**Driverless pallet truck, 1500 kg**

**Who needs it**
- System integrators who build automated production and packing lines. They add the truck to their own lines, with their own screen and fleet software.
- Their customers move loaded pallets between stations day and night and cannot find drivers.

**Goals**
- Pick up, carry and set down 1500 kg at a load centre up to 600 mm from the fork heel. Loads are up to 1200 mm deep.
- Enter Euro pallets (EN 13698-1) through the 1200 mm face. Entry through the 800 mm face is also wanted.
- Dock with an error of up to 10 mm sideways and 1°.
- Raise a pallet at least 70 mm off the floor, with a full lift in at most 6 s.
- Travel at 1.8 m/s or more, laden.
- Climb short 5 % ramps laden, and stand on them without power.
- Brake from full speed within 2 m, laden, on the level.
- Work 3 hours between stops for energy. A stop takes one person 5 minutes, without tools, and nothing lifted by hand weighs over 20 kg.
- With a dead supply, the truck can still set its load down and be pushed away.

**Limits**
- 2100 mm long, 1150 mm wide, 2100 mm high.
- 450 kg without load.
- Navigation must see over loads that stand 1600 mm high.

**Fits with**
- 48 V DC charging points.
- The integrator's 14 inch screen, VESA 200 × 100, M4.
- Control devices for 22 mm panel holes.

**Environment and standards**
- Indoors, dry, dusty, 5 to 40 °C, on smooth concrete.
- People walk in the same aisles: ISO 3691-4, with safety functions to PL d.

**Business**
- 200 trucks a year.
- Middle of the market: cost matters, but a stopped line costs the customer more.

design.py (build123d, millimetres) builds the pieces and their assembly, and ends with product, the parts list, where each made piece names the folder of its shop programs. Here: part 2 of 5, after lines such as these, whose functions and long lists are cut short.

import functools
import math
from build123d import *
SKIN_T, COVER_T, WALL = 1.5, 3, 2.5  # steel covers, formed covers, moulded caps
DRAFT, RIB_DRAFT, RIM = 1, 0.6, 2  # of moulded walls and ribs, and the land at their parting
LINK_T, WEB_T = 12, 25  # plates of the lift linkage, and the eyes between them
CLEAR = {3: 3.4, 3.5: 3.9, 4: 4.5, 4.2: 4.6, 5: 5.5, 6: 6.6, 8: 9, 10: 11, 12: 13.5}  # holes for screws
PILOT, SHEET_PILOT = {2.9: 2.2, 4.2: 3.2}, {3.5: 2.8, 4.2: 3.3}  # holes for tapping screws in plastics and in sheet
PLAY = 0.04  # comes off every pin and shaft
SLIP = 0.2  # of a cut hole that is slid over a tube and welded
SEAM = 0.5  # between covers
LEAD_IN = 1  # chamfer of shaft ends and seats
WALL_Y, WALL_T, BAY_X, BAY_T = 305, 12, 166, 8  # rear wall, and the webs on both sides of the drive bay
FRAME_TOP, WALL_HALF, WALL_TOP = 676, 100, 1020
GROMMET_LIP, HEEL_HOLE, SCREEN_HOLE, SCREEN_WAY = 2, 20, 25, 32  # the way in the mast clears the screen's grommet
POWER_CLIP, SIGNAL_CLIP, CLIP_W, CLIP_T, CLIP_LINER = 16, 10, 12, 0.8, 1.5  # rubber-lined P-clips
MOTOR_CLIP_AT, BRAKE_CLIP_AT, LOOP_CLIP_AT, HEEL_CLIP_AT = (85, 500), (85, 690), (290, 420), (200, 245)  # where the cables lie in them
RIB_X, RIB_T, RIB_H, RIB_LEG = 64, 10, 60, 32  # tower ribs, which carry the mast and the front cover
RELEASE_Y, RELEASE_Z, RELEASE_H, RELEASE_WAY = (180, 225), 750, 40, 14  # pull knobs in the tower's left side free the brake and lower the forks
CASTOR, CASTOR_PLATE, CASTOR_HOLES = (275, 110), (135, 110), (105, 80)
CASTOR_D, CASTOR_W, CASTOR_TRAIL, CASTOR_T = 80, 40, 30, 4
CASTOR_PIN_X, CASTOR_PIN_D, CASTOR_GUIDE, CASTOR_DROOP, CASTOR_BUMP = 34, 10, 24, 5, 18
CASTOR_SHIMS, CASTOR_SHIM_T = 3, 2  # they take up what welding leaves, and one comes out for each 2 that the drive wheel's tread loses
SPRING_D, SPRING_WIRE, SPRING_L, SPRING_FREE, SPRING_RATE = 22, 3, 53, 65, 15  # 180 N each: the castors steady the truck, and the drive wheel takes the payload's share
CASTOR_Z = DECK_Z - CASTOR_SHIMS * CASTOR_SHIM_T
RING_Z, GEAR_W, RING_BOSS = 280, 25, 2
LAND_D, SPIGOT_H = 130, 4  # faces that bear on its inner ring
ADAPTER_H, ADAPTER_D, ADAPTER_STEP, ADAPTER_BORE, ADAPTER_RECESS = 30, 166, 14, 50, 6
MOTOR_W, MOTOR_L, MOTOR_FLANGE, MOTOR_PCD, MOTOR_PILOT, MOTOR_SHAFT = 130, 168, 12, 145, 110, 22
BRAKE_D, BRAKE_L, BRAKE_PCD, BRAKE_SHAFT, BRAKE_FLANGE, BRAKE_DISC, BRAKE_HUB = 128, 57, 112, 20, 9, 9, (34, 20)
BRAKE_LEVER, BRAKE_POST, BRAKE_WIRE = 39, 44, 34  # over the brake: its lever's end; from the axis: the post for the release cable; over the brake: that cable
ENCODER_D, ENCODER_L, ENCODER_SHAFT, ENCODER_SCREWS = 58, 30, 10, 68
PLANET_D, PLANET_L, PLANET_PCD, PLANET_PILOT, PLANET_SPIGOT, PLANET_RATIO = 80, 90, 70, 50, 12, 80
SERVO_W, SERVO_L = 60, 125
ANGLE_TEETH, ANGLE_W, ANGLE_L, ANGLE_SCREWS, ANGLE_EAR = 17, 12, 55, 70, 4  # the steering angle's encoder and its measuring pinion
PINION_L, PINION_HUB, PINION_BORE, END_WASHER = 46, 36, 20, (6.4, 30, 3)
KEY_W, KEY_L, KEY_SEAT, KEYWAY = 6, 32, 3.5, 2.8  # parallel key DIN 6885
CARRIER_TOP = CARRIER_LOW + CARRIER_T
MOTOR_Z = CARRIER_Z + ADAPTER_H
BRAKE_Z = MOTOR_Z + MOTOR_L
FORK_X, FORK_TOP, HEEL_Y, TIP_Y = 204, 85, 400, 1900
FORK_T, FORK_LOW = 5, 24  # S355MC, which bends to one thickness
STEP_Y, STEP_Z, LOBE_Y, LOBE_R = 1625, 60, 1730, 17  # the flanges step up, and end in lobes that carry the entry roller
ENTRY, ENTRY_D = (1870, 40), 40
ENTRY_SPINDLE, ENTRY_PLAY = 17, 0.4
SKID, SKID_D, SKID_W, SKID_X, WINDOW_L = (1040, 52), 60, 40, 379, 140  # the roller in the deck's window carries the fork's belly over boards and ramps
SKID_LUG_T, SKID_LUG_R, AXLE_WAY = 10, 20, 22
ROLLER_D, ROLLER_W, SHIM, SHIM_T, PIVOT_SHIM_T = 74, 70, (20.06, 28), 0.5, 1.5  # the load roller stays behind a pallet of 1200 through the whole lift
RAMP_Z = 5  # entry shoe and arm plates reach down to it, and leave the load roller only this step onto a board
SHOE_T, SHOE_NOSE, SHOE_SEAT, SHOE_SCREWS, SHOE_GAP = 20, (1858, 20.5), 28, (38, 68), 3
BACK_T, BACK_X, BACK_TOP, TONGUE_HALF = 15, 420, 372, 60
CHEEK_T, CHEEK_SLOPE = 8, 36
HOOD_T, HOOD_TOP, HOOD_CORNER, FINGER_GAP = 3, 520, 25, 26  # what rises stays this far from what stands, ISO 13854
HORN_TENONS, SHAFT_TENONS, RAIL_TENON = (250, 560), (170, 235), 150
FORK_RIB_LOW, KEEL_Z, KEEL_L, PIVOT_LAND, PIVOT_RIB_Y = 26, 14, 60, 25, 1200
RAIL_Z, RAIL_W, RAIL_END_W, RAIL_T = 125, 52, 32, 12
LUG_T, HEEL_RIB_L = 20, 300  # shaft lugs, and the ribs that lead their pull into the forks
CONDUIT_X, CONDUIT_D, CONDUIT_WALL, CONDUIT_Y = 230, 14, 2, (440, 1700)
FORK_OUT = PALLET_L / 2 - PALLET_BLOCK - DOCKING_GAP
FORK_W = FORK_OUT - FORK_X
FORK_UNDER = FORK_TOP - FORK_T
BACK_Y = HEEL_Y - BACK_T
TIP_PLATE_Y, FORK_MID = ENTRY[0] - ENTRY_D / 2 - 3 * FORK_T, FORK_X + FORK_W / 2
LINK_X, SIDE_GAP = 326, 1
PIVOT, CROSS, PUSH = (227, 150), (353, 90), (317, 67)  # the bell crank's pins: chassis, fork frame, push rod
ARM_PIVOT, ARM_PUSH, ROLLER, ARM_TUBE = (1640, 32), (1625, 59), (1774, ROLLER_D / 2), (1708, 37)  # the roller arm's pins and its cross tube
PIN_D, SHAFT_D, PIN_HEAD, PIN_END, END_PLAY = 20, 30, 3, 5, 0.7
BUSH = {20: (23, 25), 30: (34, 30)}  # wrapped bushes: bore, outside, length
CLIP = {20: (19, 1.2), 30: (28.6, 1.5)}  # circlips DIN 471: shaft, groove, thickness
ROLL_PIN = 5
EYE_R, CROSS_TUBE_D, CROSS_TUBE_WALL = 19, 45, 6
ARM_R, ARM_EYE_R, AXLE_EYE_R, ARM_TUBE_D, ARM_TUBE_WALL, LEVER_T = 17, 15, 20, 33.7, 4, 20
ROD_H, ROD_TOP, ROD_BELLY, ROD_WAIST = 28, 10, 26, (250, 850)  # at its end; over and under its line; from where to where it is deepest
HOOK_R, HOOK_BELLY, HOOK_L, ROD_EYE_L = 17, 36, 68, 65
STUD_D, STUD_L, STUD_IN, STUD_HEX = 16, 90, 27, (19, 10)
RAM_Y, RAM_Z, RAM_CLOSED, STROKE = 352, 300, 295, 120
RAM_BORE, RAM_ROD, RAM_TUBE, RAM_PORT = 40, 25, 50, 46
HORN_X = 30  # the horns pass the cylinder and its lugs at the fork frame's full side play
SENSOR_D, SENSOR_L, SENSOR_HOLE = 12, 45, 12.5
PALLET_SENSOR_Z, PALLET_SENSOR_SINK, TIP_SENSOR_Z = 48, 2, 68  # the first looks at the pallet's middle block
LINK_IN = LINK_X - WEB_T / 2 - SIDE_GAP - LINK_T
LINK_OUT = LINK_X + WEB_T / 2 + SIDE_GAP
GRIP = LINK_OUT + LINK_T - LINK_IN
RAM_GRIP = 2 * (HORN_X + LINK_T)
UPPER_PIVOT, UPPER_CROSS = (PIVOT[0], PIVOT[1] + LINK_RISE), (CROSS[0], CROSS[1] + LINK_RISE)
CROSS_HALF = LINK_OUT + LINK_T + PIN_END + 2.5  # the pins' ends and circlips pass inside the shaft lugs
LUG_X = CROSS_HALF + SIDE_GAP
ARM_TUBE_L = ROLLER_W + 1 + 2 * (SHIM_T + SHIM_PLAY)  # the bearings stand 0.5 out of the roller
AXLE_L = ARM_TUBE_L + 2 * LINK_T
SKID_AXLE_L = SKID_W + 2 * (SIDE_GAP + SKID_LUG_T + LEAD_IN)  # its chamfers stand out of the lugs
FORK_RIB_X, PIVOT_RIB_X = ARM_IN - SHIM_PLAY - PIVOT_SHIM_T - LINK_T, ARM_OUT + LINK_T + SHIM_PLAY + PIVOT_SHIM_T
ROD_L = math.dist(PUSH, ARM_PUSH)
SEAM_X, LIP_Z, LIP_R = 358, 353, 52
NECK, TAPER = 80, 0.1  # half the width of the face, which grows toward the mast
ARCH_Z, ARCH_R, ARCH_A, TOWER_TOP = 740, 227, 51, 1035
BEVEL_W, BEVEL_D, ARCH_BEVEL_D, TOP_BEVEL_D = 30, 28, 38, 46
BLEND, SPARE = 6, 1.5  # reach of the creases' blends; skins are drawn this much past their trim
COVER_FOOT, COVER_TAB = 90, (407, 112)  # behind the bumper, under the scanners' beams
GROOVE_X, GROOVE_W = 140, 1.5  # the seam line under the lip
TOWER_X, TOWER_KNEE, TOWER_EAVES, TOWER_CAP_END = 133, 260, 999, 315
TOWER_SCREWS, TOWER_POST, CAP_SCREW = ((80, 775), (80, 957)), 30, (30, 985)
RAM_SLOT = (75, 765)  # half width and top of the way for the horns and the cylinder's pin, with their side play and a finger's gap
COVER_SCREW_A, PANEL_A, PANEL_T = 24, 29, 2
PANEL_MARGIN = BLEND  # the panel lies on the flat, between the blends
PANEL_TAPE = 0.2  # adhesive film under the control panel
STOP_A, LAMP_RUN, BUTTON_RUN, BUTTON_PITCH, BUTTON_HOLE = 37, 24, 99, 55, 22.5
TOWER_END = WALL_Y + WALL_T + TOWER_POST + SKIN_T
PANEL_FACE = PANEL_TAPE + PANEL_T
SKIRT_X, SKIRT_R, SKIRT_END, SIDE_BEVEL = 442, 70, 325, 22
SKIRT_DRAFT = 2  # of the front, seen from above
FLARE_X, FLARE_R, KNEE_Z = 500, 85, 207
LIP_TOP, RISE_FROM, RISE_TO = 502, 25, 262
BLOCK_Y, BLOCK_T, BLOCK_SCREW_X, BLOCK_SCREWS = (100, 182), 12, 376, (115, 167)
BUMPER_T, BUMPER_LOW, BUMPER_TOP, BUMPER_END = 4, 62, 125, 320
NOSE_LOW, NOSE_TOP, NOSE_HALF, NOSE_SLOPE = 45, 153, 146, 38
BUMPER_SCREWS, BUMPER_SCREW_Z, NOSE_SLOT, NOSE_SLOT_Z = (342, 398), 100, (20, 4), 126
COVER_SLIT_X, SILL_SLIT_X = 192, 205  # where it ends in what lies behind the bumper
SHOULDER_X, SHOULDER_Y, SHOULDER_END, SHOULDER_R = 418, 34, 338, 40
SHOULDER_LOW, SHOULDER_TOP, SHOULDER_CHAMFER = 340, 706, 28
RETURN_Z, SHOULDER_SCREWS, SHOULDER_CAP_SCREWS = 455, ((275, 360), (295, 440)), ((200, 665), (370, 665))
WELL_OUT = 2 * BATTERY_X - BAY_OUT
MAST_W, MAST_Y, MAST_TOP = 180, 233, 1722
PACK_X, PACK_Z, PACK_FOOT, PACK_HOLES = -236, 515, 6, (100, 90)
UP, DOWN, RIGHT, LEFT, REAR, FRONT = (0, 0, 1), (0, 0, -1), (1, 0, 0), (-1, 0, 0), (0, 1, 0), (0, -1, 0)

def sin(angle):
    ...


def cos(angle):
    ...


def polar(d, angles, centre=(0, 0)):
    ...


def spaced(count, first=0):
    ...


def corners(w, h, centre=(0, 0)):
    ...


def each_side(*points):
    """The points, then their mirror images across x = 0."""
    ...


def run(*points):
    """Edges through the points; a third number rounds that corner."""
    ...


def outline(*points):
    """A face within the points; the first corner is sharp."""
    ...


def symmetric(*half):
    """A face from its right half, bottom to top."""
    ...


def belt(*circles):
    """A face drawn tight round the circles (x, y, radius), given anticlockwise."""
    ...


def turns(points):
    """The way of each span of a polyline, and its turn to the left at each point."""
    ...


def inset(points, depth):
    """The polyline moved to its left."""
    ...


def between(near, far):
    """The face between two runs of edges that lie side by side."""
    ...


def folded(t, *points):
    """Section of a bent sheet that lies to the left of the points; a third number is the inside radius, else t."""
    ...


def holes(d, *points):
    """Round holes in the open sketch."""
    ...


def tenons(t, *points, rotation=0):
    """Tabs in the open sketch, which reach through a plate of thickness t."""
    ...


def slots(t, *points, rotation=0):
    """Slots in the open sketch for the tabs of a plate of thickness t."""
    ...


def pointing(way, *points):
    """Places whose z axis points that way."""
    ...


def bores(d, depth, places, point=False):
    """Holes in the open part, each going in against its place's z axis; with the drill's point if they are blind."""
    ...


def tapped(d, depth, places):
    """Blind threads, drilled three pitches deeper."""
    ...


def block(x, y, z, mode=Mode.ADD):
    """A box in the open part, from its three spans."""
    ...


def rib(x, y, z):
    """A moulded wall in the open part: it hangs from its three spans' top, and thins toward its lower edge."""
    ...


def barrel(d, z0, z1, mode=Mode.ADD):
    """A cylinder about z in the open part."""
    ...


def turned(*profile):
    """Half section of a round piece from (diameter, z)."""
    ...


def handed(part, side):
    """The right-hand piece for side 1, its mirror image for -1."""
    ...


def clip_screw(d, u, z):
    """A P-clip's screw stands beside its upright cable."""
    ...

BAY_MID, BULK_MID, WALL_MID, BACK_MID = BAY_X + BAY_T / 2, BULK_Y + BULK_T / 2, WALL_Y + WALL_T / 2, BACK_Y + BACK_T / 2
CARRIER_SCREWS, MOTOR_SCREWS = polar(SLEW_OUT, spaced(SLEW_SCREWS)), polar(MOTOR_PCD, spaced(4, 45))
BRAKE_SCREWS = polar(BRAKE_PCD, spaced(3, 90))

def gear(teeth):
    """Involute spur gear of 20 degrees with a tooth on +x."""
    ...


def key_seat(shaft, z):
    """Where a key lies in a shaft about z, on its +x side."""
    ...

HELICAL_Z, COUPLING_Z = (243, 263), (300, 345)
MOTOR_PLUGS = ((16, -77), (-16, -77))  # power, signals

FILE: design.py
def make_traction_motor():
    with BuildPart() as motor:
        with BuildSketch():
            Rectangle(MOTOR_W, MOTOR_W)
            Circle(ADAPTER_D / 2, mode=Mode.INTERSECT)
            holes(CLEAR[8], *MOTOR_SCREWS)
        extrude(amount=MOTOR_FLANGE)
        with BuildSketch():
            RegularPolygon(MOTOR_W / 2 - 1, 8, major_radius=False, rotation=22.5)
        extrude(amount=MOTOR_L)
        barrel(MOTOR_PILOT - PLAY, -SPIGOT_H, 0)
        with Locations(*MOTOR_PLUGS):
            barrel(28, MOTOR_L - 60, MOTOR_L - 20)
        barrel(71, 19.5, MOTOR_L - 24.5, Mode.SUBTRACT)
        barrel(25.1, -SPIGOT_H, MOTOR_L, Mode.SUBTRACT)
        bores(6, 15, [Pos(*p, MOTOR_L) for p in BRAKE_SCREWS])
    return motor.part


MOTOR_KEY_Z, BRAKE_KEY_Z, BRAKE_KEY_L = COUPLING_Z[0] + 24, BRAKE_Z + BRAKE_FLANGE + 11, 20


def make_traction_rotor():
    with BuildPart() as rotor:
        barrel(MOTOR_SHAFT, COUPLING_Z[0] + 5 - MOTOR_Z, -SPIGOT_H)
        barrel(25, -SPIGOT_H, MOTOR_L + BRAKE_FLANGE)
        barrel(70, 20, MOTOR_L - 25)
        barrel(BRAKE_SHAFT, MOTOR_L, MOTOR_L + BRAKE_FLANGE + BRAKE_HUB[1] + 4)
        barrel(ENCODER_SHAFT, MOTOR_L, MOTOR_L + BRAKE_L + 20)
        for shaft, z, length in ((MOTOR_SHAFT, MOTOR_KEY_Z, KEY_L), (BRAKE_SHAFT, BRAKE_KEY_Z, BRAKE_KEY_L)):
            with BuildSketch(key_seat(shaft, z - MOTOR_Z)):
                SlotOverall(length, KEY_W)
            extrude(amount=KEY_W, mode=Mode.SUBTRACT)
    return rotor.part


def make_brake_body():
    """Flange, armature and coil of the spring-applied brake, with the lever that frees it and the post that the release cable bears on."""
    coil = BRAKE_FLANGE + BRAKE_DISC + 0.6
    with BuildPart() as body:
        barrel(BRAKE_D, 0, BRAKE_FLANGE)
        barrel(BRAKE_D, coil, BRAKE_L)
        chamfer(body.edges().group_by(Axis.Z)[-1], 1)
        with Locations(*BRAKE_SCREWS):
            barrel(10, 0, coil)
        block((-BRAKE_D / 2 - 6, 1 - BRAKE_D / 2), (-8, 8), (coil, BRAKE_L + BRAKE_LEVER))
        block((-BRAKE_POST - 6, -BRAKE_POST), (-6, 6), (BRAKE_L, BRAKE_L + BRAKE_LEVER))
        barrel(BRAKE_HUB[0] + 2, 0, BRAKE_L, Mode.SUBTRACT)
        bores(CLEAR[6], BRAKE_L, pointing(DOWN, *BRAKE_SCREWS))
        bores(3, 8, [Pos(*p, BRAKE_L) for p in each_side((ENCODER_SCREWS / 2, 0))])
    return body.part


def make_brake_disc():
    low, top = BRAKE_FLANGE + 0.3, BRAKE_FLANGE + 0.3 + BRAKE_HUB[1]
    with BuildPart() as disc:
        barrel(96, low, low + BRAKE_DISC)
        barrel(BRAKE_HUB[0], low, top)
        barrel(BRAKE_SHAFT, 0, top, Mode.SUBTRACT)
        block((0, BRAKE_SHAFT / 2 + KEYWAY), (-KEY_W / 2, KEY_W / 2), (0, top), Mode.SUBTRACT)
    return disc.part


def make_encoder():
    with BuildPart() as encoder:
        with BuildSketch():
            SlotOverall(ENCODER_SCREWS + 10, 16)
            holes(CLEAR[3], *each_side((ENCODER_SCREWS / 2, 0)))
        extrude(amount=2)
        barrel(ENCODER_D, 0, ENCODER_L)
        barrel(18.2, 0, 24.1, Mode.SUBTRACT)
        barrel(46.2, 11.9, 14.1, Mode.SUBTRACT)
    return encoder.part


def make_encoder_disc():
    with BuildPart() as disc:
        barrel(18, 1, 24)
        barrel(46, 12, 14)
        barrel(ENCODER_SHAFT, 1, 22, Mode.SUBTRACT)
    return disc.part


PINION_DROP = CARRIER_TOP - RING_Z  # from the steering gearbox's flange to the pinion's lower face
PINION_KEY_Z = PINION_L / 2 + 1


def make_steering_gearbox():
    with BuildPart() as housing:
        barrel(PLANET_D, 0, PLANET_L)
        barrel(PLANET_PILOT - PLAY, -PLANET_SPIGOT, 0)
        chamfer(housing.edges().group_by(Axis.Z)[0], LEAD_IN)
        barrel(62, 14.9, 70, Mode.SUBTRACT)
        barrel(25.1, -PLANET_SPIGOT, PLANET_L, Mode.SUBTRACT)
        bores(6, 12, pointing(DOWN, *polar(PLANET_PCD, spaced(4, 45))))
    return housing.part


def make_steering_output():
    """Planet carrier and keyed shaft."""
    shoulder = PINION_L - PINION_DROP
    with BuildPart() as shaft:
        barrel(PINION_BORE, 2 - PINION_DROP, shoulder)
        barrel(25, shoulder, 15)
        barrel(61, 15, 60)
        barrel(15, 45, 60, Mode.SUBTRACT)
        with BuildSketch(key_seat(PINION_BORE, PINION_KEY_Z - PINION_DROP)):
            SlotOverall(KEY_L, KEY_W)
        extrude(amount=KEY_W, mode=Mode.SUBTRACT)
        bores(6, 16, pointing(DOWN, (0, 0, 2 - PINION_DROP)))
    return shaft.part


def make_steering_motor():
    with BuildPart() as motor:
        with BuildSketch():
            RectangleRounded(SERVO_W, SERVO_W, 8)
        extrude(amount=SERVO_L)
        block((-12, 12), (SERVO_W / 2, SERVO_W / 2 + 16), (SERVO_L - 45, SERVO_L - 15))  # plug
        barrel(33, 19.9, 85.1, Mode.SUBTRACT)
        barrel(14.1, 0, 105, Mode.SUBTRACT)
    return motor.part


def make_steering_rotor():
    """Magnets, shaft and the first stage's sun wheel."""
    with BuildPart() as rotor:
        barrel(14, 46 - PLANET_L, 100)
        barrel(32, 20, 85)
    return rotor.part


def make_angle_encoder():
    with BuildPart() as encoder:
        with BuildSketch():
            SlotOverall(ANGLE_SCREWS + 12, 12, rotation=90)
            holes(CLEAR[4], *polar(ANGLE_SCREWS, spaced(2, 90)))
        extrude(amount=ANGLE_EAR)
        barrel(ENCODER_D, 0, ANGLE_L)
        barrel(PLANET_PILOT - PLAY, -PLANET_SPIGOT, 0)
        chamfer(encoder.edges().group_by(Axis.Z)[0], LEAD_IN)
        barrel(ENCODER_SHAFT + 0.1, -PLANET_SPIGOT, 20.1, Mode.SUBTRACT)
        barrel(20.2, 9.9, 20.1, Mode.SUBTRACT)
    return encoder.part


def make_angle_pinion():
    """With the encoder's shaft; it passes through the encoder's seat."""
    top = GEAR_W - PINION_DROP
    with BuildPart() as pinion:
        extrude(Pos(0, 0, top) * gear(ANGLE_TEETH), ANGLE_W, dir=DOWN)
        barrel(20, top, top + 12)
        barrel(ENCODER_SHAFT, top, 10)
        barrel(20, 10, 20)
    return pinion.part


# ---------------------------------------------------------------- fork frame

def make_fork(side):
    top, low, nose = FORK_TOP, ENTRY[1] - LOBE_R, ENTRY[0] + LOBE_R
    with BuildPart() as fork:
        extrude(Plane.XZ.offset(-HEEL_Y) * folded(FORK_T, (FORK_OUT, 0), (FORK_OUT, top), (FORK_X, top), (FORK_X, 0)), TIP_Y - HEEL_Y, dir=REAR)
        extrude(Plane.YZ * outline((HEEL_Y, top), (HEEL_Y, FORK_LOW), (STEP_Y, FORK_LOW, 10), (STEP_Y + 10, STEP_Z, 15), (LOBE_Y, STEP_Z, 10), (ENTRY[0] - 40, low, 40), (nose, low, LOBE_R),
                                   (nose, STEP_Z - 8, 8), (nose - 7, STEP_Z + 2, 3), (TIP_Y, STEP_Z + 4, 3), (TIP_Y, top)), FORK_OUT, dir=RIGHT, mode=Mode.INTERSECT)
        with BuildSketch(Plane.XY.offset(top)):
            with Locations((SKID_X, SKID[0])):
                RectangleRounded(SKID_W + 2 * SIDE_GAP, WINDOW_L, 5)
        extrude(amount=-FORK_T, mode=Mode.SUBTRACT)
        bores(AXLE_WAY, FORK_T, pointing(LEFT, (FORK_X, *SKID)))
        with Locations(*pointing(RIGHT, (FORK_OUT, *ENTRY)), *pointing(LEFT, (FORK_X, *ENTRY))):
            CounterSinkHole(CLEAR[6] / 2, 2.24 * 6 / 2, FORK_T, counter_sink_angle=90)
    return handed(fork.part, side)


def pivot_rib(*start):
    """A rib from its front end on: a flat ramp down to the roller arm's pivot, then a low run to the tip plate."""
    y = ARM_PIVOT[0]
    return outline(*start, (y - KEEL_L, FORK_RIB_LOW), (y, KEEL_Z, 30), (y + PIVOT_LAND, KEEL_Z, 10), (y + PIVOT_LAND, STEP_Z + 2, 15), (TIP_PLATE_Y, STEP_Z + 2), (TIP_PLATE_Y, FORK_UNDER))


def make_fork_rib():
    """Stiffens the whole fork, and carries the inner end of the roller arm's pivot."""
    y, z = ARM_PIVOT
    with BuildPart() as rib:
        with BuildSketch():
            add(pivot_rib((HEEL_Y, FORK_UNDER), (HEEL_Y, FORK_RIB_LOW)))
            holes(PIN_D, ARM_PIVOT)
            holes(AXLE_WAY, SKID)  # the skid roller's axle goes in through it
        extrude(amount=LINK_T)
        bores(5, PIVOT_LAND, pointing(RIGHT, (y + PIVOT_LAND, z, LINK_T / 2)))
    return rib.part


def make_pivot_rib():
    """Carries the pivot's outer end, close beside the arm."""
    with BuildPart() as rib:
        with BuildSketch():
            add(pivot_rib((PIVOT_RIB_Y, FORK_UNDER), (PIVOT_RIB_Y, FORK_UNDER - 12)))
            holes(PIN_D, ARM_PIVOT)
        extrude(amount=LINK_T)
    return rib.part


def make_skid_lug():
    (y, z), r = SKID, SKID_LUG_R
    with BuildPart() as lug:
        with BuildSketch():
            add(outline((y - r, FORK_UNDER), (y - r, z - r, 12), (y + r, z - r, 12), (y + r, FORK_UNDER)))
            holes(PIN_D + SLIP, SKID)
        extrude(amount=SKID_LUG_T)
        bores(ROLL_PIN, 2 * r, pointing(RIGHT, (y + r, z, SKID_LUG_T / 2)))
    return lug.part


def make_skid_roller():
    with BuildPart() as roller:
        Cylinder(SKID_D / 2, SKID_W)
        fillet(roller.edges().filter_by(GeomType.CIRCLE), 3)
        Cylinder((PIN_D + SLIP) / 2, SKID_W, mode=Mode.SUBTRACT)
    return roller.part


ENTRY_L = FORK_W - 2 * FORK_T - ENTRY_PLAY


def entry_threads():
    return pointing(UP, (0, 0, ENTRY_L / 2)) + pointing(DOWN, (0, 0, -ENTRY_L / 2))


def make_entry_spindle():
    with BuildPart() as spindle:
        Cylinder(ENTRY_SPINDLE / 2, ENTRY_L)
        bores(6, 15, entry_threads())
    return spindle.part


def make_entry_roller():
    """A tube with a sealed bearing in each end"""
    with BuildPart() as roller:
        Cylinder(ENTRY_D / 2, ENTRY_L - 4)
        chamfer(roller.edges().filter_by(GeomType.CIRCLE), LEAD_IN)
        Cylinder(ENTRY_D / 2 - 3, ENTRY_L - 30, mode=Mode.SUBTRACT)
        Cylinder(ENTRY_SPINDLE / 2 + 0.05, ENTRY_L, mode=Mode.SUBTRACT)
    return roller.part


def make_tip_plate():
    """Carries the tip sensor, and on its tongue the entry shoe."""
    near, far, low = FORK_X + FORK_T, FORK_OUT - FORK_T, TIP_SENSOR_Z - 24
    with BuildPart() as plate:
        with BuildSketch():
            add(outline((near, low), (LINK_X - 30, low), (LINK_X - 15, SHOE_SEAT), (LINK_X + 15, SHOE_SEAT), (LINK_X + 30, low), (far, low), (far, FORK_UNDER, FORK_T), (near, FORK_UNDER, FORK_T)))
            holes(SENSOR_HOLE, (CONDUIT_X, TIP_SENSOR_Z))
            holes(CLEAR[6], *((LINK_X, z) for z in SHOE_SCREWS))
        extrude(amount=FORK_T)
    return plate.part


def make_entry_shoe():
    """A slippery ramp that takes a pallet's bottom board over from the entry roller, and lifts the load roller onto it; it bears up against the deck."""
    back = ROLLER[0] + ROLLER_D / 2 + SHOE_GAP
    with BuildPart() as shoe:
        with BuildSketch():
            add(outline((back, FORK_UNDER), (back, RAMP_Z - 0.5, 2), SHOE_NOSE, (SHOE_NOSE[0], SHOE_SEAT), (TIP_PLATE_Y, SHOE_SEAT), (TIP_PLATE_Y, FORK_UNDER)))
            holes(ENTRY_D + SHOE_GAP, ENTRY)
        extrude(amount=SHOE_T)
        bores(6, TIP_PLATE_Y - back, pointing(RIGHT, *((TIP_PLATE_Y, z, SHOE_T / 2) for z in SHOE_SCREWS)))
    return shoe.part


def make_tube(d, wall, length):
    with BuildPart() as tube:
        barrel(d, 0, length)
        barrel(d - 2 * wall, 0, length, Mode.SUBTRACT)
    return tube.part


def make_conduit():
    return make_tube(CONDUIT_D, CONDUIT_WALL, CONDUIT_Y[1] - CONDUIT_Y[0])


RAM_TOP, HEEL_HOLE_Z = RAM_Z + RAM_CLOSED, FORK_UNDER - 14


def make_back_plate():
    way = WEB_T / 2 + 4
    with BuildPart() as plate:
        with BuildSketch():
            add(symmetric((18, PALLET_SENSOR_Z - 18), (30, STEP_Z, 10), (FORK_X - 40, STEP_Z), (FORK_X, FORK_LOW), (LINK_X - way, FORK_LOW), (LINK_X - way, FORK_UNDER, 5), (LINK_X + way, FORK_UNDER, 5), (LINK_X + way, FORK_LOW),
                          (FORK_OUT, FORK_LOW), (FORK_OUT, FORK_TOP + 5), (BACK_X, FORK_TOP + 25), (BACK_X, BACK_TOP), (TONGUE_HALF, BACK_TOP, 20), (TONGUE_HALF, RAM_TOP + 30, 15)))
            slots(LINK_T, *each_side(*((HORN_X + LINK_T / 2, z) for z in HORN_TENONS)))
            slots(LUG_T, *each_side(*((LUG_X + LUG_T / 2, z) for z in SHAFT_TENONS)))
            slots(WEB_T, *each_side((LINK_X, UPPER_CROSS[1])))
            slots(RAIL_T, *each_side((RAIL_TENON, RAIL_Z + RAIL_T / 2)), rotation=90)
            holes(HEEL_HOLE, *each_side((CONDUIT_X, HEEL_HOLE_Z)))
            holes(5, clip_screw(SIGNAL_CLIP, *HEEL_CLIP_AT))
            holes(SENSOR_D, (0, PALLET_SENSOR_Z))  # M12 x 1
        extrude(amount=BACK_T)
    return plate.part


HOOD_Y, HOOD_HALF = SHOULDER_END + FINGER_GAP, (BACK_X - HORN_X - LINK_T) / 2


def make_cheek():
    low, front, step = FORK_TOP + 25, SKIRT_END + FINGER_GAP, SHOULDER_LOW - STROKE - FINGER_GAP
    peak = BACK_TOP + (HEEL_Y - HOOD_Y) * sin(CHEEK_SLOPE) / cos(CHEEK_SLOPE)
    with BuildPart() as cheek:
        extrude(outline((HEEL_Y, low), (HEEL_Y, BACK_TOP), (HOOD_Y, peak), (HOOD_Y, step + 15, 10), (front, step, 10), (front, low, 15)), CHEEK_T, dir=UP)
    return cheek.part


def make_hood():
    """Keeps hands out of the linkage: it overlaps the shoulder's return at every height, so that no two edges pass. Drawn about its middle."""
    foot = BACK_TOP - HOOD_T
    with BuildPart() as hood:
        extrude(Plane.YZ * folded(HOOD_T, (HOOD_Y, HOOD_TOP), (HOOD_Y, foot), (BACK_Y, foot)), HOOD_HALF, both=True)
        extrude(Plane.XZ * symmetric((HOOD_HALF, foot), (HOOD_HALF, RETURN_Z), (HOOD_HALF - HOOD_CORNER, HOOD_TOP, 10)), BACK_Y, dir=REAR, mode=Mode.INTERSECT)
    return hood.part


def make_rail():
    """Keeps the forks from splaying under the push rods; it narrows over the bell cranks."""
    with BuildPart() as rail:
        with BuildSketch():
            add(symmetric((LUG_X, BACK_Y), (LUG_X, BACK_Y - RAIL_END_W), (LINK_IN - 5, BACK_Y - RAIL_END_W, 20), (FORK_X + 40, BACK_Y - RAIL_W, 20)))
            tenons(BACK_T, *each_side((RAIL_TENON, BACK_MID)), rotation=90)
        extrude(amount=RAIL_T)
    return rail.part


def make_heel_rib():
    with BuildPart() as rib:
        extrude(outline((HEEL_Y, FORK_UNDER), (HEEL_Y, FORK_LOW + 6), (HEEL_Y + 60, FORK_LOW + 6, 20), (HEEL_Y + HEEL_RIB_L, FORK_UNDER - 12), (HEEL_Y + HEEL_RIB_L, FORK_UNDER)), LINK_T, dir=UP)
    return rib.part


def make_horn():
    """The cylinder's rod lifts the fork frame by a pair of these."""
    slim, deep = BACK_Y - 18, RAM_Y - EYE_R
    with BuildPart() as horn:
        with BuildSketch():
            add(outline((BACK_Y, RAIL_Z + RAIL_T), (BACK_Y, RAM_TOP + 24), (deep, RAM_TOP + 24, EYE_R), (deep, RAM_Z + 140, 40), (slim, RAM_Z + 70, 40), (slim, RAIL_Z + RAIL_T)))
            tenons(BACK_T, *((BACK_MID, z) for z in HORN_TENONS))
            holes(PIN_D, (RAM_Y, RAM_TOP))
        extrude(amount=LINK_T)
    return horn.part


SHAFT_LUG_R = 25


def make_shaft_lug():
    """Holds the cross shaft, and runs on up the back plate as a rib."""
    top = UPPER_CROSS[1] - 25
    with BuildPart() as lug:
        with BuildSketch():
            add(belt((BACK_Y, FORK_LOW + 6, 0), (BACK_Y, top, 0), (BACK_Y - 12, top, 0), (*CROSS, SHAFT_LUG_R)))
            tenons(BACK_T, *((BACK_MID, z) for z in SHAFT_TENONS))
            holes(SHAFT_D, CROSS)
        extrude(amount=LUG_T)
    return lug.part


def make_link_lug():
    with BuildPart() as lug:
        with BuildSketch():
            add(belt((BACK_Y, UPPER_CROSS[1] - 30, 0), (BACK_Y, UPPER_CROSS[1] + 30, 0), (*UPPER_CROSS, EYE_R + 4)))
            tenons(BACK_T, (BACK_MID, UPPER_CROSS[1]))
            holes(BUSH[PIN_D][0], UPPER_CROSS)
        extrude(amount=WEB_T)
    return lug.part


# ---------------------------------------------------------------- lift linkage

def make_crank_plate():
    with BuildPart() as plate:
        with BuildSketch():
            add(belt((*PIVOT, EYE_R), (*PUSH, EYE_R), (*CROSS, CROSS_TUBE_D / 2 + 7)))
            holes(PIN_D, PIVOT, PUSH)
            holes(CROSS_TUBE_D + SLIP, CROSS)
        extrude(amount=LINK_T)
    return plate.part

def make_cross_tube():
    """Makes both bell cranks turn as one."""
    seat, length = BUSH[SHAFT_D]
    with BuildPart() as tube:
        add(make_tube(CROSS_TUBE_D, CROSS_TUBE_WALL, 2 * CROSS_HALF))
        bores(seat, length + 1, pointing(DOWN, (0, 0, 0)) + pointing(UP, (0, 0, 2 * CROSS_HALF)), point=True)
    return tube.part


def make_plain_pin(d, length, *cross_holes):
    """Each cross hole is a height and a diameter."""
    with BuildPart() as pin:
        barrel(d - PLAY, 0, length)
        chamfer(pin.edges().filter_by(GeomType.CIRCLE), LEAD_IN)
        for z, hole in cross_holes:
            bores(hole, d, pointing(REAR, (0, d / 2, z)))
    return pin.part


SHAFT_L, PIVOT_PIN_L, PIN_OUT = 2 * (LUG_X + LUG_T + PIN_END), PIVOT_RIB_X + LINK_T - FORK_RIB_X + 2 * PIN_END, PIN_END + LINK_T / 2


def make_cross_shaft():
    shank, (near, far) = make_plain_pin(SHAFT_D, SHAFT_L), clip_groove(SHAFT_D, -PIN_END)
    with BuildPart() as shaft:
        add(shank)
        for span in ((far, near), (SHAFT_L - near, SHAFT_L - far)):
            barrel(SHAFT_D, *span, Mode.SUBTRACT)
            barrel(CLIP[SHAFT_D][0], *span)
    return shaft.part


def make_pivot_pin():
    return make_plain_pin(PIN_D, PIVOT_PIN_L, (PIN_OUT, CLEAR[5]))


def make_roller_axle():
    return make_plain_pin(PIN_D, AXLE_L, (LINK_T / 2, ROLL_PIN))


def make_skid_axle():
    return make_plain_pin(PIN_D, SKID_AXLE_L, (LEAD_IN + SKID_LUG_T / 2, ROLL_PIN))


def clip_groove(d, grip):
    """Both walls of a pin's circlip groove, measured from under its head; the end play takes up what welding leaves."""
    return -grip - END_PLAY, -grip - END_PLAY - 0.1 - CLIP[d][1]


def make_headed_pin(d, grip):
    shank, groove, (near, far), end, c = d - PLAY, CLIP[d][0], clip_groove(d, grip), -grip - PIN_END, LEAD_IN / 2
    with BuildPart() as pin:
        revolve(turned((0, PIN_HEAD), (d + 6 - 2 * c, PIN_HEAD), (d + 6, PIN_HEAD - c), (d + 6, 0), (shank, 0), (shank, near), (groove, near), (groove, far), (shank, far),
                       (shank, end + LEAD_IN), (shank - 2 * LEAD_IN, end), (0, end)), Axis.Z)
    return pin.part


def make_link_pin():
    return make_headed_pin(PIN_D, GRIP)


def make_ram_pin():
    return make_headed_pin(PIN_D, RAM_GRIP)


def make_upper_link():
    with BuildPart() as link:
        with BuildSketch():
            add(belt((*UPPER_PIVOT, EYE_R), (*UPPER_CROSS, EYE_R)))
            holes(PIN_D, UPPER_PIVOT, UPPER_CROSS)
        extrude(amount=LINK_T)
    return link.part


def make_link_bridge():
    """Joins the two plates of an upper link."""
    with BuildPart() as bridge:
        Box(LINK_OUT - LINK_IN - LINK_T, 44, LINK_T)
    return bridge.part


LINK_SLOPE = math.degrees(math.atan2(CROSS[1] - PIVOT[1], CROSS[0] - PIVOT[0]))
ROD_SLOPE = math.degrees(math.atan2(ARM_PUSH[1] - PUSH[1], ARM_PUSH[0] - PUSH[0]))
EYE_FROM = ROD_L - ROD_EYE_L
BAR_TO = EYE_FROM - STUD_L + 2 * STUD_IN
LOCK_SLOPE = math.degrees(math.atan2(ARM_PUSH[1] - ARM_PIVOT[1], ARM_PUSH[0] - ARM_PIVOT[0])) - 90  # of the arm pin's spring pin, square to the lever
LOCK_AT = polar(-2 * ARM_EYE_R, [LOCK_SLOPE], ARM_PUSH)[0]


def make_push_rod():
    """One bar, kept deep along its middle against buckling, whose hook dips under the cross tube; x runs along it from the bell crank's pin."""
    half, tube = ROD_H / 2, (Vector(CROSS) - Vector(PUSH)).rotate(Axis.Z, -ROD_SLOPE)
    with BuildPart() as rod:
        with BuildSketch():
            add(outline((0, 6), (-HOOK_R * cos(45), -HOOK_R * sin(45)), (HOOK_R, -HOOK_BELLY, 30), (HOOK_L, -HOOK_BELLY), *((x, -ROD_BELLY) for x in ROD_WAIST), (BAR_TO, -half), (BAR_TO, half),
                        (HOOK_L, ROD_TOP), (tube.X, 0)))
            Circle(HOOK_R)
            holes(CROSS_TUBE_D + 4, tube)
            holes(BUSH[PIN_D][0], (0, 0))
        extrude(amount=WEB_T)
        tapped(STUD_D, STUD_IN + 6, pointing(RIGHT, (BAR_TO, 0, WEB_T / 2)))
    return rod.part


def make_rod_eye():
    """The push rod's end at the roller arm, where the adjusting stud is hardly bent; its thread is left-handed."""
    with BuildPart() as eye:
        with BuildSketch():
            Rectangle(ROD_EYE_L, ROD_H, align=(Align.MAX, Align.CENTER))
            Circle(ARM_EYE_R)
            holes(BUSH[PIN_D][0], (0, 0))
        extrude(amount=WEB_T)
        tapped(STUD_D, STUD_IN + 6, pointing(LEFT, (-ROD_EYE_L, 0, WEB_T / 2)))
    return eye.part


def make_arm_lever():
    """Doubles an arm plate between pivot and push rod: it takes half of the bush, and brings the pin's support close to the rod's eye."""
    with BuildPart() as lever:
        with BuildSketch():
            add(belt((*ARM_PIVOT, ARM_R), (*ARM_PUSH, ARM_EYE_R)))
            holes(BUSH[PIN_D][0], ARM_PIVOT)
            holes(PIN_D, ARM_PUSH)
        extrude(amount=LEVER_T)
    return lever.part


def make_outer_arm():
    """A side of the roller arm; its lower edge is the ramp that lifts the load roller onto a board as the forks are drawn out."""
    with BuildPart() as plate:
        with BuildSketch():
            add(belt((*ARM_PIVOT, ARM_R), (ROLLER[0], RAMP_Z + AXLE_EYE_R, AXLE_EYE_R), (*ROLLER, AXLE_EYE_R), (*ARM_PUSH, ARM_EYE_R)))
            holes(BUSH[PIN_D][0], ARM_PIVOT)
            holes(PIN_D, ROLLER, ARM_PUSH)
        extrude(amount=LINK_T)
    return plate.part


def make_inner_arm():
    """The other side, with the spring pins' holes."""
    side = make_outer_arm()
    with BuildPart() as plate:
        add(side)
        with Locations(*pointing(REAR, (*ROLLER, LINK_T / 2)), *pointing((cos(LOCK_SLOPE), sin(LOCK_SLOPE), 0), (*ARM_PUSH, LINK_T / 2))):
            Cylinder(ROLL_PIN / 2, ROLLER_D, mode=Mode.SUBTRACT)
    return plate.part


def make_arm_tube():
    """Its length sets the gap between the arm's sides; both ends are welded all round."""
    return make_tube(ARM_TUBE_D, ARM_TUBE_WALL, ARM_TUBE_L)


BEARING_D, BEARING_W, BEARING_RACE = 47, 14, 28.6  # 6204
BEARING_SEAT = ROLLER_W / 2 + 0.5 - BEARING_W


def make_load_roller():
    bore, seat = BEARING_D - 0.02, BEARING_SEAT  # N7
    with BuildPart() as roller:
        Cylinder(ROLLER_D / 2, ROLLER_W)
        fillet(roller.edges().filter_by(GeomType.CIRCLE), 3)
        Cylinder(20, ROLLER_W, mode=Mode.SUBTRACT)
        barrel(bore, seat, ROLLER_W, Mode.SUBTRACT)
        barrel(bore, -ROLLER_W, -seat, Mode.SUBTRACT)
    return roller.part


def make_roller_sleeve():
    """Between the bearings' inner rings."""
    return make_tube(26, 2.8, 2 * BEARING_SEAT)


def make_bearing_inner():
    return make_tube(BEARING_RACE, (BEARING_RACE - PIN_D) / 2, BEARING_W)


def make_bearing_outer():
    with BuildPart() as ring:
        barrel(BEARING_D, 0, BEARING_W)
        chamfer(ring.edges().filter_by(GeomType.CIRCLE), 0.3)
        barrel(BEARING_RACE + 0.6, 0, BEARING_W, Mode.SUBTRACT)
    return ring.part


RAM_NECK, RAM_BASE, RAM_PISTON = 24, 18, 32


def cylinder_eye(z, way):
    with BuildPart() as eye:
        with BuildSketch(Plane.YZ):
            with Locations((0, z)):
                Circle(PIN_D)
            with Locations((0, z + way * RAM_NECK / 2)):
                Rectangle(32, RAM_NECK)
            holes(PIN_D + 0.1, (0, z))
        extrude(amount=WEB_T / 2, both=True)
    return eye.part


def make_cylinder_barrel():
    floor, top = RAM_NECK + RAM_BASE, RAM_CLOSED - RAM_NECK - 12
    with BuildPart() as tube:
        barrel(RAM_TUBE, RAM_NECK, top)
        chamfer(tube.edges().filter_by(GeomType.CIRCLE), 2)
        with Locations(*pointing(LEFT, (0, 0, RAM_PORT))):
            barrel(21, 0, RAM_TUBE / 2 + 10)  # oil port G 1/4
        barrel(RAM_BORE, floor, floor + RAM_PISTON + STROKE, Mode.SUBTRACT)
        barrel(RAM_ROD + 0.1, floor, top, Mode.SUBTRACT)
        add(cylinder_eye(0, 1))
    return tube.part


def make_cylinder_rod():
    floor = RAM_NECK + RAM_BASE
    with BuildPart() as rod:
        barrel(RAM_BORE - 0.1, floor, floor + RAM_PISTON)
        barrel(RAM_ROD, floor, RAM_CLOSED - RAM_NECK + 2)
        add(cylinder_eye(RAM_CLOSED, -1))
    return rod.part


PACK_OFF, PACK_PORT, FERRULE = 50, (28, -14, 118), 34


def make_power_pack():
    """Tank below, valve block, motor above; z stands out from the bulkhead."""
    with BuildPart() as pack:
        with BuildSketch():
            RectangleRounded(PACK_HOLES[0] + 14, PACK_HOLES[1] + 16, 6)
            holes(CLEAR[6], *corners(*PACK_HOLES))
        extrude(amount=PACK_FOOT)
        block((-42, 42), (-32, 32), (PACK_FOOT, 106))
        with Locations(*pointing(REAR, (0, 0, PACK_OFF))):
            barrel(76, -142, -32)
            barrel(82, 32, 150)
        block((-56, -42), (-14, 14), (60, 92))  # lowering valve, with its plug and the override's cable on top
        with Locations(PACK_PORT[:2]):
            barrel(22, 106, PACK_PORT[2] + 11)  # banjo G 1/4, on the block's free face
        with Locations(*pointing(FRONT, PACK_PORT)):
            barrel(16, 0, FERRULE)
    return pack.part


# ---------------------------------------------------------------- castors, trailing toward +y

def make_castor_plate():
    with BuildPart() as plate:
        with BuildSketch():
            RectangleRounded(*CASTOR_PLATE, 7.5)
            holes(CLEAR[8], *corners(*CASTOR_HOLES))
        extrude(amount=-CASTOR_T)
        revolve(turned((0, -CASTOR_T), (46, -CASTOR_T), (59, -7.5), (12, -7.5), (12, -16.2), (18, -16.2), (12, -19.2), (0, -19.2)), Axis.Z)  # ball race and king pin
    return plate.part


def make_castor_shim():
    with BuildPart() as shim:
        with BuildSketch():
            RectangleRounded(*CASTOR_PLATE, 7.5)
            holes(CLEAR[8], *corners(*CASTOR_HOLES))
        extrude(amount=CASTOR_SHIM_T)
    return shim.part


CASTOR_AXLE = Plane((0, CASTOR_TRAIL, CASTOR_D / 2 - CASTOR_Z), REAR, RIGHT)
CROWN_Z, GUIDE_TOP = -13, CASTOR_AXLE.origin.Z + CASTOR_GUIDE / 2
CASTOR_PINS = each_side((CASTOR_PIN_X, CASTOR_TRAIL))


def make_castor_fork():
    """The swivelling crown with two guide pins, whose shoulders and heads end the wheel's travel."""
    under, foot = GUIDE_TOP + SPRING_L, GUIDE_TOP - CASTOR_GUIDE - CASTOR_DROOP
    with BuildPart() as fork:
        extrude(Plane.XY.offset(under) * belt((0, 0, 32), *((*p, SPRING_D / 2 + 1) for p in CASTOR_PINS)), CROWN_Z - under, dir=UP)
        revolve(turned((0, CROWN_Z), (64, CROWN_Z), (59, -7.6), (0, -7.6)), Axis.Z)
        barrel(12.2, under, 0, Mode.SUBTRACT)
        barrel(19, under, -16, Mode.SUBTRACT)
        with Locations(*CASTOR_PINS):
            barrel(CASTOR_PIN_D + 4, GUIDE_TOP + CASTOR_BUMP, under)
            barrel(CASTOR_PIN_D, foot, under)
            barrel(CASTOR_PIN_D + 6, foot - 3, foot)
    return fork.part


def make_castor_slide():
    """The axle between two guide blocks."""
    with BuildPart() as slide:
        with Locations(CASTOR_AXLE):
            barrel(10, -CASTOR_PIN_X, CASTOR_PIN_X)
        with Locations(*CASTOR_PINS):
            barrel(SPRING_D, GUIDE_TOP - CASTOR_GUIDE, GUIDE_TOP)
            barrel(CASTOR_PIN_D + 0.1, GUIDE_TOP - CASTOR_GUIDE, GUIDE_TOP, Mode.SUBTRACT)
    return slide.part


def make_spring():
    return make_tube(SPRING_D, SPRING_WIRE, SPRING_L)


def make_castor_wheel():
    hub = 2 * CASTOR_PIN_X - SPRING_D - 0.4
    with BuildPart() as wheel:
        Cylinder(CASTOR_D / 2, CASTOR_W)
        fillet(wheel.edges().filter_by(GeomType.CIRCLE), 5)
        barrel(CASTOR_D - 28, CASTOR_W / 2 - 9, CASTOR_W, Mode.SUBTRACT)
        barrel(CASTOR_D - 28, -CASTOR_W, 9 - CASTOR_W / 2, Mode.SUBTRACT)
        Cylinder(11, hub)
        Cylinder(5.1, hub, mode=Mode.SUBTRACT)
    return wheel.part


# ---------------------------------------------------------------- formed covers

def blended(points, depth, blends):
    """Edges along a polyline whose creases are blended, at a depth under it."""
    ways, angles = turns(points)
    moved, edges = inset(points, depth), []
    last = moved[0]
    for k, blend in enumerate(blends, 1):
        reach = blend - depth * math.tan(angles[k] / 2)
        start, end = moved[k] - ways[k - 1] * reach, moved[k] + ways[k] * reach
        edges += [Edge.make_line(last, start), Edge.make_bezier(start, moved[k], end)]
        last = end
    return [*edges, Edge.make_line(last, moved[-1])]


def wall(points, blends, under=None):
    """Section of a formed cover; with under, of the form that it is drawn over, closed through those points."""
    inner = blended(points, COVER_T, blends)
    if under:
        back = [inner[-1] @ 1, *under, inner[0] @ 0]
        return Face(Wire([*inner, *(Edge.make_line(a, b) for a, b in zip(back, back[1:]))]))
    return between(blended(points, 0, blends), inner)


RAMP = (TOWER_TOP - ARCH_Z - ARCH_R * sin(ARCH_A)) / cos(ARCH_A)  # the straight run from the arch to the mast


def tower_plane(angle, ramp=0):
    """Square to the tower's face, so far round the arch and up the ramp; its y points inward."""
    y, z = ARCH_R * (1 - cos(angle)) + ramp * sin(angle), ARCH_Z + ARCH_R * sin(angle) + ramp * cos(angle)
    return Plane((0, y, z), RIGHT, (0, sin(angle), cos(angle)))


def on_tower(angle, ramp, x, lift):
    """A place over the tower's face whose z points outward."""
    plane = tower_plane(angle, ramp)
    return Plane(plane.from_local_coords((x, -lift)), RIGHT, -plane.y_dir).location


def bevel_depth(angle, ramp=0):
    return BEVEL_D + (ARCH_BEVEL_D - BEVEL_D) * angle / ARCH_A + (TOP_BEVEL_D - ARCH_BEVEL_D) * ramp / RAMP


def tower_rim(angle, ramp=0, under=0):
    """A point of the bevel's outer edge, or so far under it."""
    plane = tower_plane(angle, ramp)
    return plane.from_local_coords((NECK + TAPER * plane.origin.Y + BEVEL_W, bevel_depth(angle, ramp) + under))


FORM_DEPTH, FORM_HALF, FORM_FOOT, FORM_RUN_OUT = 84, SEAM_X + 65, 50, 140


def front_skin(solid=False):
    """The front cover before it is trimmed; solid, the form under it."""
    w, lead = SPARE * BEVEL_W, 2 * BLEND

    def across(angle, ramp=0):
        plane, d = tower_plane(angle, ramp), SPARE * bevel_depth(angle, ramp)
        c = NECK + TAPER * plane.origin.Y
        return plane * wall([(-c - w, d), (-c, 0), (c, 0), (c + w, d)], (BLEND, BLEND), solid and [(c + w - 2, FORM_DEPTH), (2 - c - w, FORM_DEPTH)])

    band = wall([(-lead, 0), (0, 0), (w, SPARE * BEVEL_D)], (BLEND,), solid and [(w - 2, FORM_DEPTH), (-lead, FORM_DEPTH)])
    upright = Plane.XY.offset(LIP_Z + LIP_R) * Pos(NECK, 0) * band
    face = outline((0, FORM_FOOT), (FORM_HALF, FORM_FOOT), (FORM_HALF, LIP_Z - lead), (NECK - lead, LIP_Z - lead, LIP_R + lead), (NECK - lead, ARCH_Z), (0, ARCH_Z))
    with BuildPart() as skin:
        extrude(upright, ARCH_Z - LIP_Z - LIP_R, dir=UP)
        revolve(upright, Axis((NECK + LIP_R, 0, LIP_Z + LIP_R), FRONT), 90)
        extrude(Plane((NECK + LIP_R, 0, LIP_Z), UP, LEFT) * band, FORM_HALF - NECK - LIP_R, dir=RIGHT)
        extrude(Plane.XZ.offset(-COVER_T * solid) * face, FORM_DEPTH - COVER_T if solid else COVER_T, dir=REAR)
        mirror(about=Plane.YZ)
        loft([across(ARCH_A * k / 6) for k in range(7)])
        loft([across(ARCH_A, ramp) for ramp in (0, RAMP + FORM_RUN_OUT)], ruled=True)
    return skin.part


ROUTER_R = 6  # inside corners of the trimmed covers


def front_trim():
    """The front cover's edge, seen from the front."""
    rim = lambda *where: (tower_rim(*where).X, tower_rim(*where).Z)
    seam, notch, top, nose = SEAM_X - SEAM, MAST_W / 2 + 8, NECK + TAPER * tower_plane(ARCH_A, RAMP).origin.Y, NOSE_TOP - 15
    right = [*run((0, nose), (NOSE_HALF, nose, 10), (NOSE_HALF + nose - COVER_FOOT, COVER_FOOT), (COVER_TAB[0], COVER_FOOT), COVER_TAB,
                  (COVER_SLIT_X, COVER_TAB[1], ROUTER_R), (COVER_SLIT_X, BUMPER_TOP, ROUTER_R), (seam, BUMPER_TOP), (seam, LIP_Z + BEVEL_W), (NECK + BEVEL_W, LIP_Z + BEVEL_W, LIP_R - BEVEL_W), rim(0)),
             Edge.make_three_point_arc(rim(0), rim(ARCH_A / 2), rim(ARCH_A)),
             *run(rim(ARCH_A), rim(ARCH_A, RAMP), (top, TOWER_TOP), (notch + 3, TOWER_TOP), (notch - 5, TOWER_TOP - 4, ROUTER_R), (0, TOWER_TOP - 4))]
    return Face(Wire([*right, *(edge.mirror(Plane.YZ) for edge in right)]))


CONTROLS = [(STOP_A, 0, 0), (ARCH_A, LAMP_RUN, 0), *((ARCH_A, BUTTON_RUN, k * BUTTON_PITCH) for k in (-1, 0, 1))]  # stop, lamp, key switch, reset, start
GROOVE_Z = LIP_Z - BLEND - GROOVE_W
BUMPER_HOLES = each_side(*((x, 0, BUMPER_SCREW_Z) for x in BUMPER_SCREWS))


def make_front_cover():
    skin = front_skin()
    with BuildPart() as cover:
        add(skin)
        extrude(Plane.XZ * front_trim(), TOWER_END, both=True, mode=Mode.INTERSECT)
        bores(BUTTON_HOLE, 3 * COVER_T, [on_tower(*control, COVER_T) for control in CONTROLS])
        bores(CLEAR[5], 3 * COVER_T, [on_tower(COVER_SCREW_A, 0, x, COVER_T) for x in (RIB_X, -RIB_X)])
        bores(CLEAR[6], COVER_T, pointing(FRONT, *BUMPER_HOLES))
        r = GROOVE_W / 2
        for side in (1, -1):
            groove = outline((side * SEAM_X, 0), (side * (GROOVE_X - r), 0), (side * (GROOVE_X - r), -r, r), (side * SEAM_X, -r))
            revolve(Pos(0, 0, GROOVE_Z) * groove, Axis((0, 0, GROOVE_Z), RIGHT), mode=Mode.SUBTRACT)
    return cover.part


def make_control_panel():
    at = lambda angle, ramp, lift: tuple(on_tower(angle, ramp, 0, lift).position)[1:]
    face = lambda lift: [Edge.make_three_point_arc(*(at(a, 0, lift) for a in (PANEL_A, STOP_A, ARCH_A))), Edge.make_line(at(ARCH_A, 0, lift), at(ARCH_A, RAMP + 1, lift))]
    with BuildPart() as panel:
        extrude(Plane.YZ * between(face(PANEL_TAPE), face(PANEL_FACE)), TOWER_X, both=True)
        extrude(symmetric((NECK - PANEL_MARGIN, 0), (NECK - PANEL_MARGIN + TAPER * WALL_Y, WALL_Y)), MAST_TOP, dir=UP, mode=Mode.INTERSECT)
        bores(BUTTON_HOLE, 3 * PANEL_T, [on_tower(*control, 2 * PANEL_T) for control in CONTROLS])
    return panel.part


def skirt_stations():
    """Points round the corner cover's wall, each with the angle of its outward normal from the front."""
    cx, cy = SKIRT_X - SKIRT_R, SKIRT_R + SEAM
    corner = [(cx + SKIRT_R * sin(a), cy - SKIRT_R * cos(a), a) for a in (SKIRT_DRAFT, 16, 30, 45, 60, 75, 90)]
    front = [(corner[0][0] - k * cos(SKIRT_DRAFT), corner[0][1] - k * sin(SKIRT_DRAFT), SKIRT_DRAFT) for k in (54, 36, 18)]
    return front + corner + [(SKIRT_X, y, 90) for y in range(SKIRT_R + 20, SKIRT_END + 36, 20)]


def flare_at(x, y, a):
    """How far the corner cover's foot stands out from that point of its wall."""
    cx, slope = FLARE_X - FLARE_R, math.tan(math.radians(SKIRT_DRAFT))
    dx, dy = x - cx, y - FLARE_R - (cx - SEAM_X) * slope
    to_front = max(y - (x - SEAM_X) * slope, 0) / cos(a - SKIRT_DRAFT)
    if dy >= 0:
        return FLARE_X - x
    if x + to_front * sin(a) < cx:
        return to_front
    along_normal = dx * sin(a) - dy * cos(a)
    return math.sqrt(along_normal**2 + FLARE_R**2 - dx**2 - dy**2) - along_normal


def crease_at(y):
    """The height at which the corner cover's wall turns in to its lip."""
    rise = min(max((y - RISE_FROM) / (RISE_TO - RISE_FROM), 0), 1)
    return LIP_Z + (LIP_TOP - LIP_Z - BEVEL_W) * rise**2 * (3 - 2 * rise)


def skirt_skin(solid=False):
    """The corner cover before it is trimmed: flare, wall and rising lip; solid, the form under it."""
    sections, foot = [], BUMPER_TOP - 20
    for x, y, a in skirt_stations():
        flare, crease = flare_at(x, y, a), crease_at(y)
        deep = SPARE * (BEVEL_D + (SIDE_BEVEL - BEVEL_D) * sin(a) ** 2)
        points = [(foot, -flare * (KNEE_Z - foot) / (KNEE_Z - BUMPER_TOP)), (KNEE_Z, 0), (crease, 0), (crease + SPARE * BEVEL_W, deep)]
        under = solid and [(LIP_TOP + 40, deep + COVER_T), (LIP_TOP + 40, 58), (foot, 58)]
        sections.append(Plane((x, y, 0), UP, (-cos(a), -sin(a), 0)) * wall(points, (2 * BLEND, BLEND), under))
    with BuildPart() as skin:
        loft(sections)
    return skin.part


RAIL_X, RAIL_R = SKIRT_X - SIDE_BEVEL, 43  # the lip's inner edge, seen from above


def make_corner_cover(side):
    skin, seam = skirt_skin(), SEAM_X + SEAM
    trim = outline((seam, -10), (FLARE_X + 10, -10), (FLARE_X + 10, SKIRT_END), (RAIL_X, SKIRT_END), (RAIL_X, BEVEL_D, RAIL_R), (seam, BEVEL_D))
    with BuildPart() as cover:
        add(skin)
        extrude(Plane.XY.offset(BUMPER_TOP) * trim, LIP_TOP, dir=UP, mode=Mode.INTERSECT)
    return handed(cover.part, side)


def make_cover_block():
    """Glued into a corner cover, and screwed under the shelf."""
    with BuildPart() as bar:
        with BuildSketch():
            add(outline((SKIRT_X - COVER_T, BLOCK_Y[0]), (SKIRT_X - COVER_T, BLOCK_Y[1]), (BLOCK_SCREW_X - 10, BLOCK_Y[1], 6), (BLOCK_SCREW_X - 10, BLOCK_Y[0], 6)))
            holes(PILOT[4.2], *((BLOCK_SCREW_X, y) for y in BLOCK_SCREWS))
        extrude(amount=BLOCK_T)
    return bar.part


# ---------------------------------------------------------------- tower and shoulders

def tower_side_x(y):
    return TOWER_X - TAPER * (TOWER_KNEE - y)


def make_tower_side(side):
    edge = lambda *where: tuple(tower_rim(*where, under=6.5))[1:]
    low, start = FRAME_TOP + 1, edge(0, 0)[0]
    profile = Face(Wire([Edge.make_three_point_arc(edge(0, 0), edge(ARCH_A / 2, 0), edge(ARCH_A, 0)),
                         *run(edge(ARCH_A, 0), edge(ARCH_A, RAMP + 20), (TOWER_END, edge(ARCH_A, RAMP + 20)[1]), (TOWER_END, low), (start, low), edge(0, 0))]))
    with BuildPart() as sheet:
        extrude(Plane.XY.offset(low) * folded(SKIN_T, (tower_side_x(0), 0), (TOWER_X, TOWER_KNEE), (TOWER_X, TOWER_END), (SEAM, TOWER_END)), TOWER_EAVES - low, dir=UP)
        extrude(Plane.YZ * profile, TOWER_X, dir=RIGHT, mode=Mode.INTERSECT)
        block((0, RAM_SLOT[0]), (WALL_Y, TOWER_END), (low, RAM_SLOT[1]), Mode.SUBTRACT)
        bores(CLEAR[5], SKIN_T, pointing(REAR, *((x, TOWER_END, z) for x, z in TOWER_SCREWS)))
        if side < 0:
            bores(RELEASE_WAY, 2 * SKIN_T, pointing((1, -TAPER, 0), *((tower_side_x(y) + SKIN_T / 2, y, RELEASE_Z) for y in RELEASE_Y)))
    return handed(sheet.part, side)


CAP_FRONT = tower_plane(ARCH_A, RAMP).origin.Y + 9.5  # the tower cap begins behind the front cover's upper edge


def tower_cap_body(depth=0):
    """The tower cap as a solid, or what lies so deep under its skin; it is open toward the front."""
    half, eaves = NECK + TAPER * tower_plane(ARCH_A, RAMP).origin.Y, TOWER_EAVES + RIM

    def level(z):
        down = (TOWER_TOP - z - 1.4 * depth) / (TOWER_TOP - eaves)
        x, rear = min(half + (TOWER_X - half) * down, TOWER_X - depth), min(TOWER_CAP_END + (TOWER_END - TOWER_CAP_END) * down, TOWER_END - depth)
        return Plane.XY.offset(z) * symmetric((x, MAST_Y), (x, rear, 5 - depth))

    with BuildPart() as body:
        loft([level(z) for z in (TOWER_EAVES, eaves - 0.4 * depth, TOWER_TOP - depth)], ruled=True)
    return body.part


def tower_cap_mouth():
    """What lies in front of the tower cap's slanted end."""
    return extrude(Plane.YZ * outline((0, TOWER_EAVES), (TOWER_KNEE + 10, TOWER_EAVES), (CAP_FRONT, TOWER_TOP), (0, TOWER_TOP)), 2 * TOWER_X, both=True, mode=Mode.PRIVATE)


def make_tower_cap(drilled=True):
    """Carries the front cover's bevels on round the mast."""
    skin, room, tab = tower_cap_body(), tower_cap_body(WALL), WALL_Y + WALL_T
    with BuildPart() as cap:
        add(skin)
        add([room, tower_cap_mouth()], mode=Mode.SUBTRACT)
        block((-MAST_W / 2 - SEAM, MAST_W / 2 + SEAM), (0, WALL_Y + SEAM), (TOWER_EAVES, TOWER_TOP), Mode.SUBTRACT)
        rib((-CAP_SCREW[0] - 12, CAP_SCREW[0] + 12), (tab - 0.1, tab + WALL + 0.4), (CAP_SCREW[1] - 10, TOWER_TOP - 5.5))
        if drilled:
            bores(CLEAR[4], 2 * WALL, pointing(REAR, *each_side((CAP_SCREW[0], tab + 1.5 * WALL, CAP_SCREW[1]))))
    return cap.part


def make_shoulder_side(side):
    r = SHOULDER_R
    start = math.degrees(math.asin((WELL_OUT - SHOULDER_X + r) / r))  # the rounding begins at the battery
    cx, cy = SHOULDER_X - r, SHOULDER_Y + r
    path = [(cx + r * sin(start), cy - r * cos(start)), (SHOULDER_X, cy - r * math.tan(math.radians(45 - start / 2)), r - SKIN_T), (SHOULDER_X, SHOULDER_END), (RAM_SLOT[0], SHOULDER_END)]
    with BuildPart() as sheet:
        extrude(Plane.XY.offset(SHOULDER_LOW) * folded(SKIN_T, *path), FRAME_TOP - SHOULDER_LOW, dir=UP)
        block((0, SHOULDER_X), (SHOULDER_END - 5, SHOULDER_END), (SHOULDER_LOW, RETURN_Z), Mode.SUBTRACT)  # the upper links pass under the return
        bores(CLEAR[5], SKIN_T, pointing(RIGHT, *((SHOULDER_X, y, z) for y, z in SHOULDER_SCREWS)))
        bores(SHEET_PILOT[4.2], SKIN_T, pointing(REAR, *((x, SHOULDER_END, z) for x, z in SHOULDER_CAP_SCREWS)))
    return handed(sheet.part, side)


SHOULDER_CAP_END = SHOULDER_END + WALL
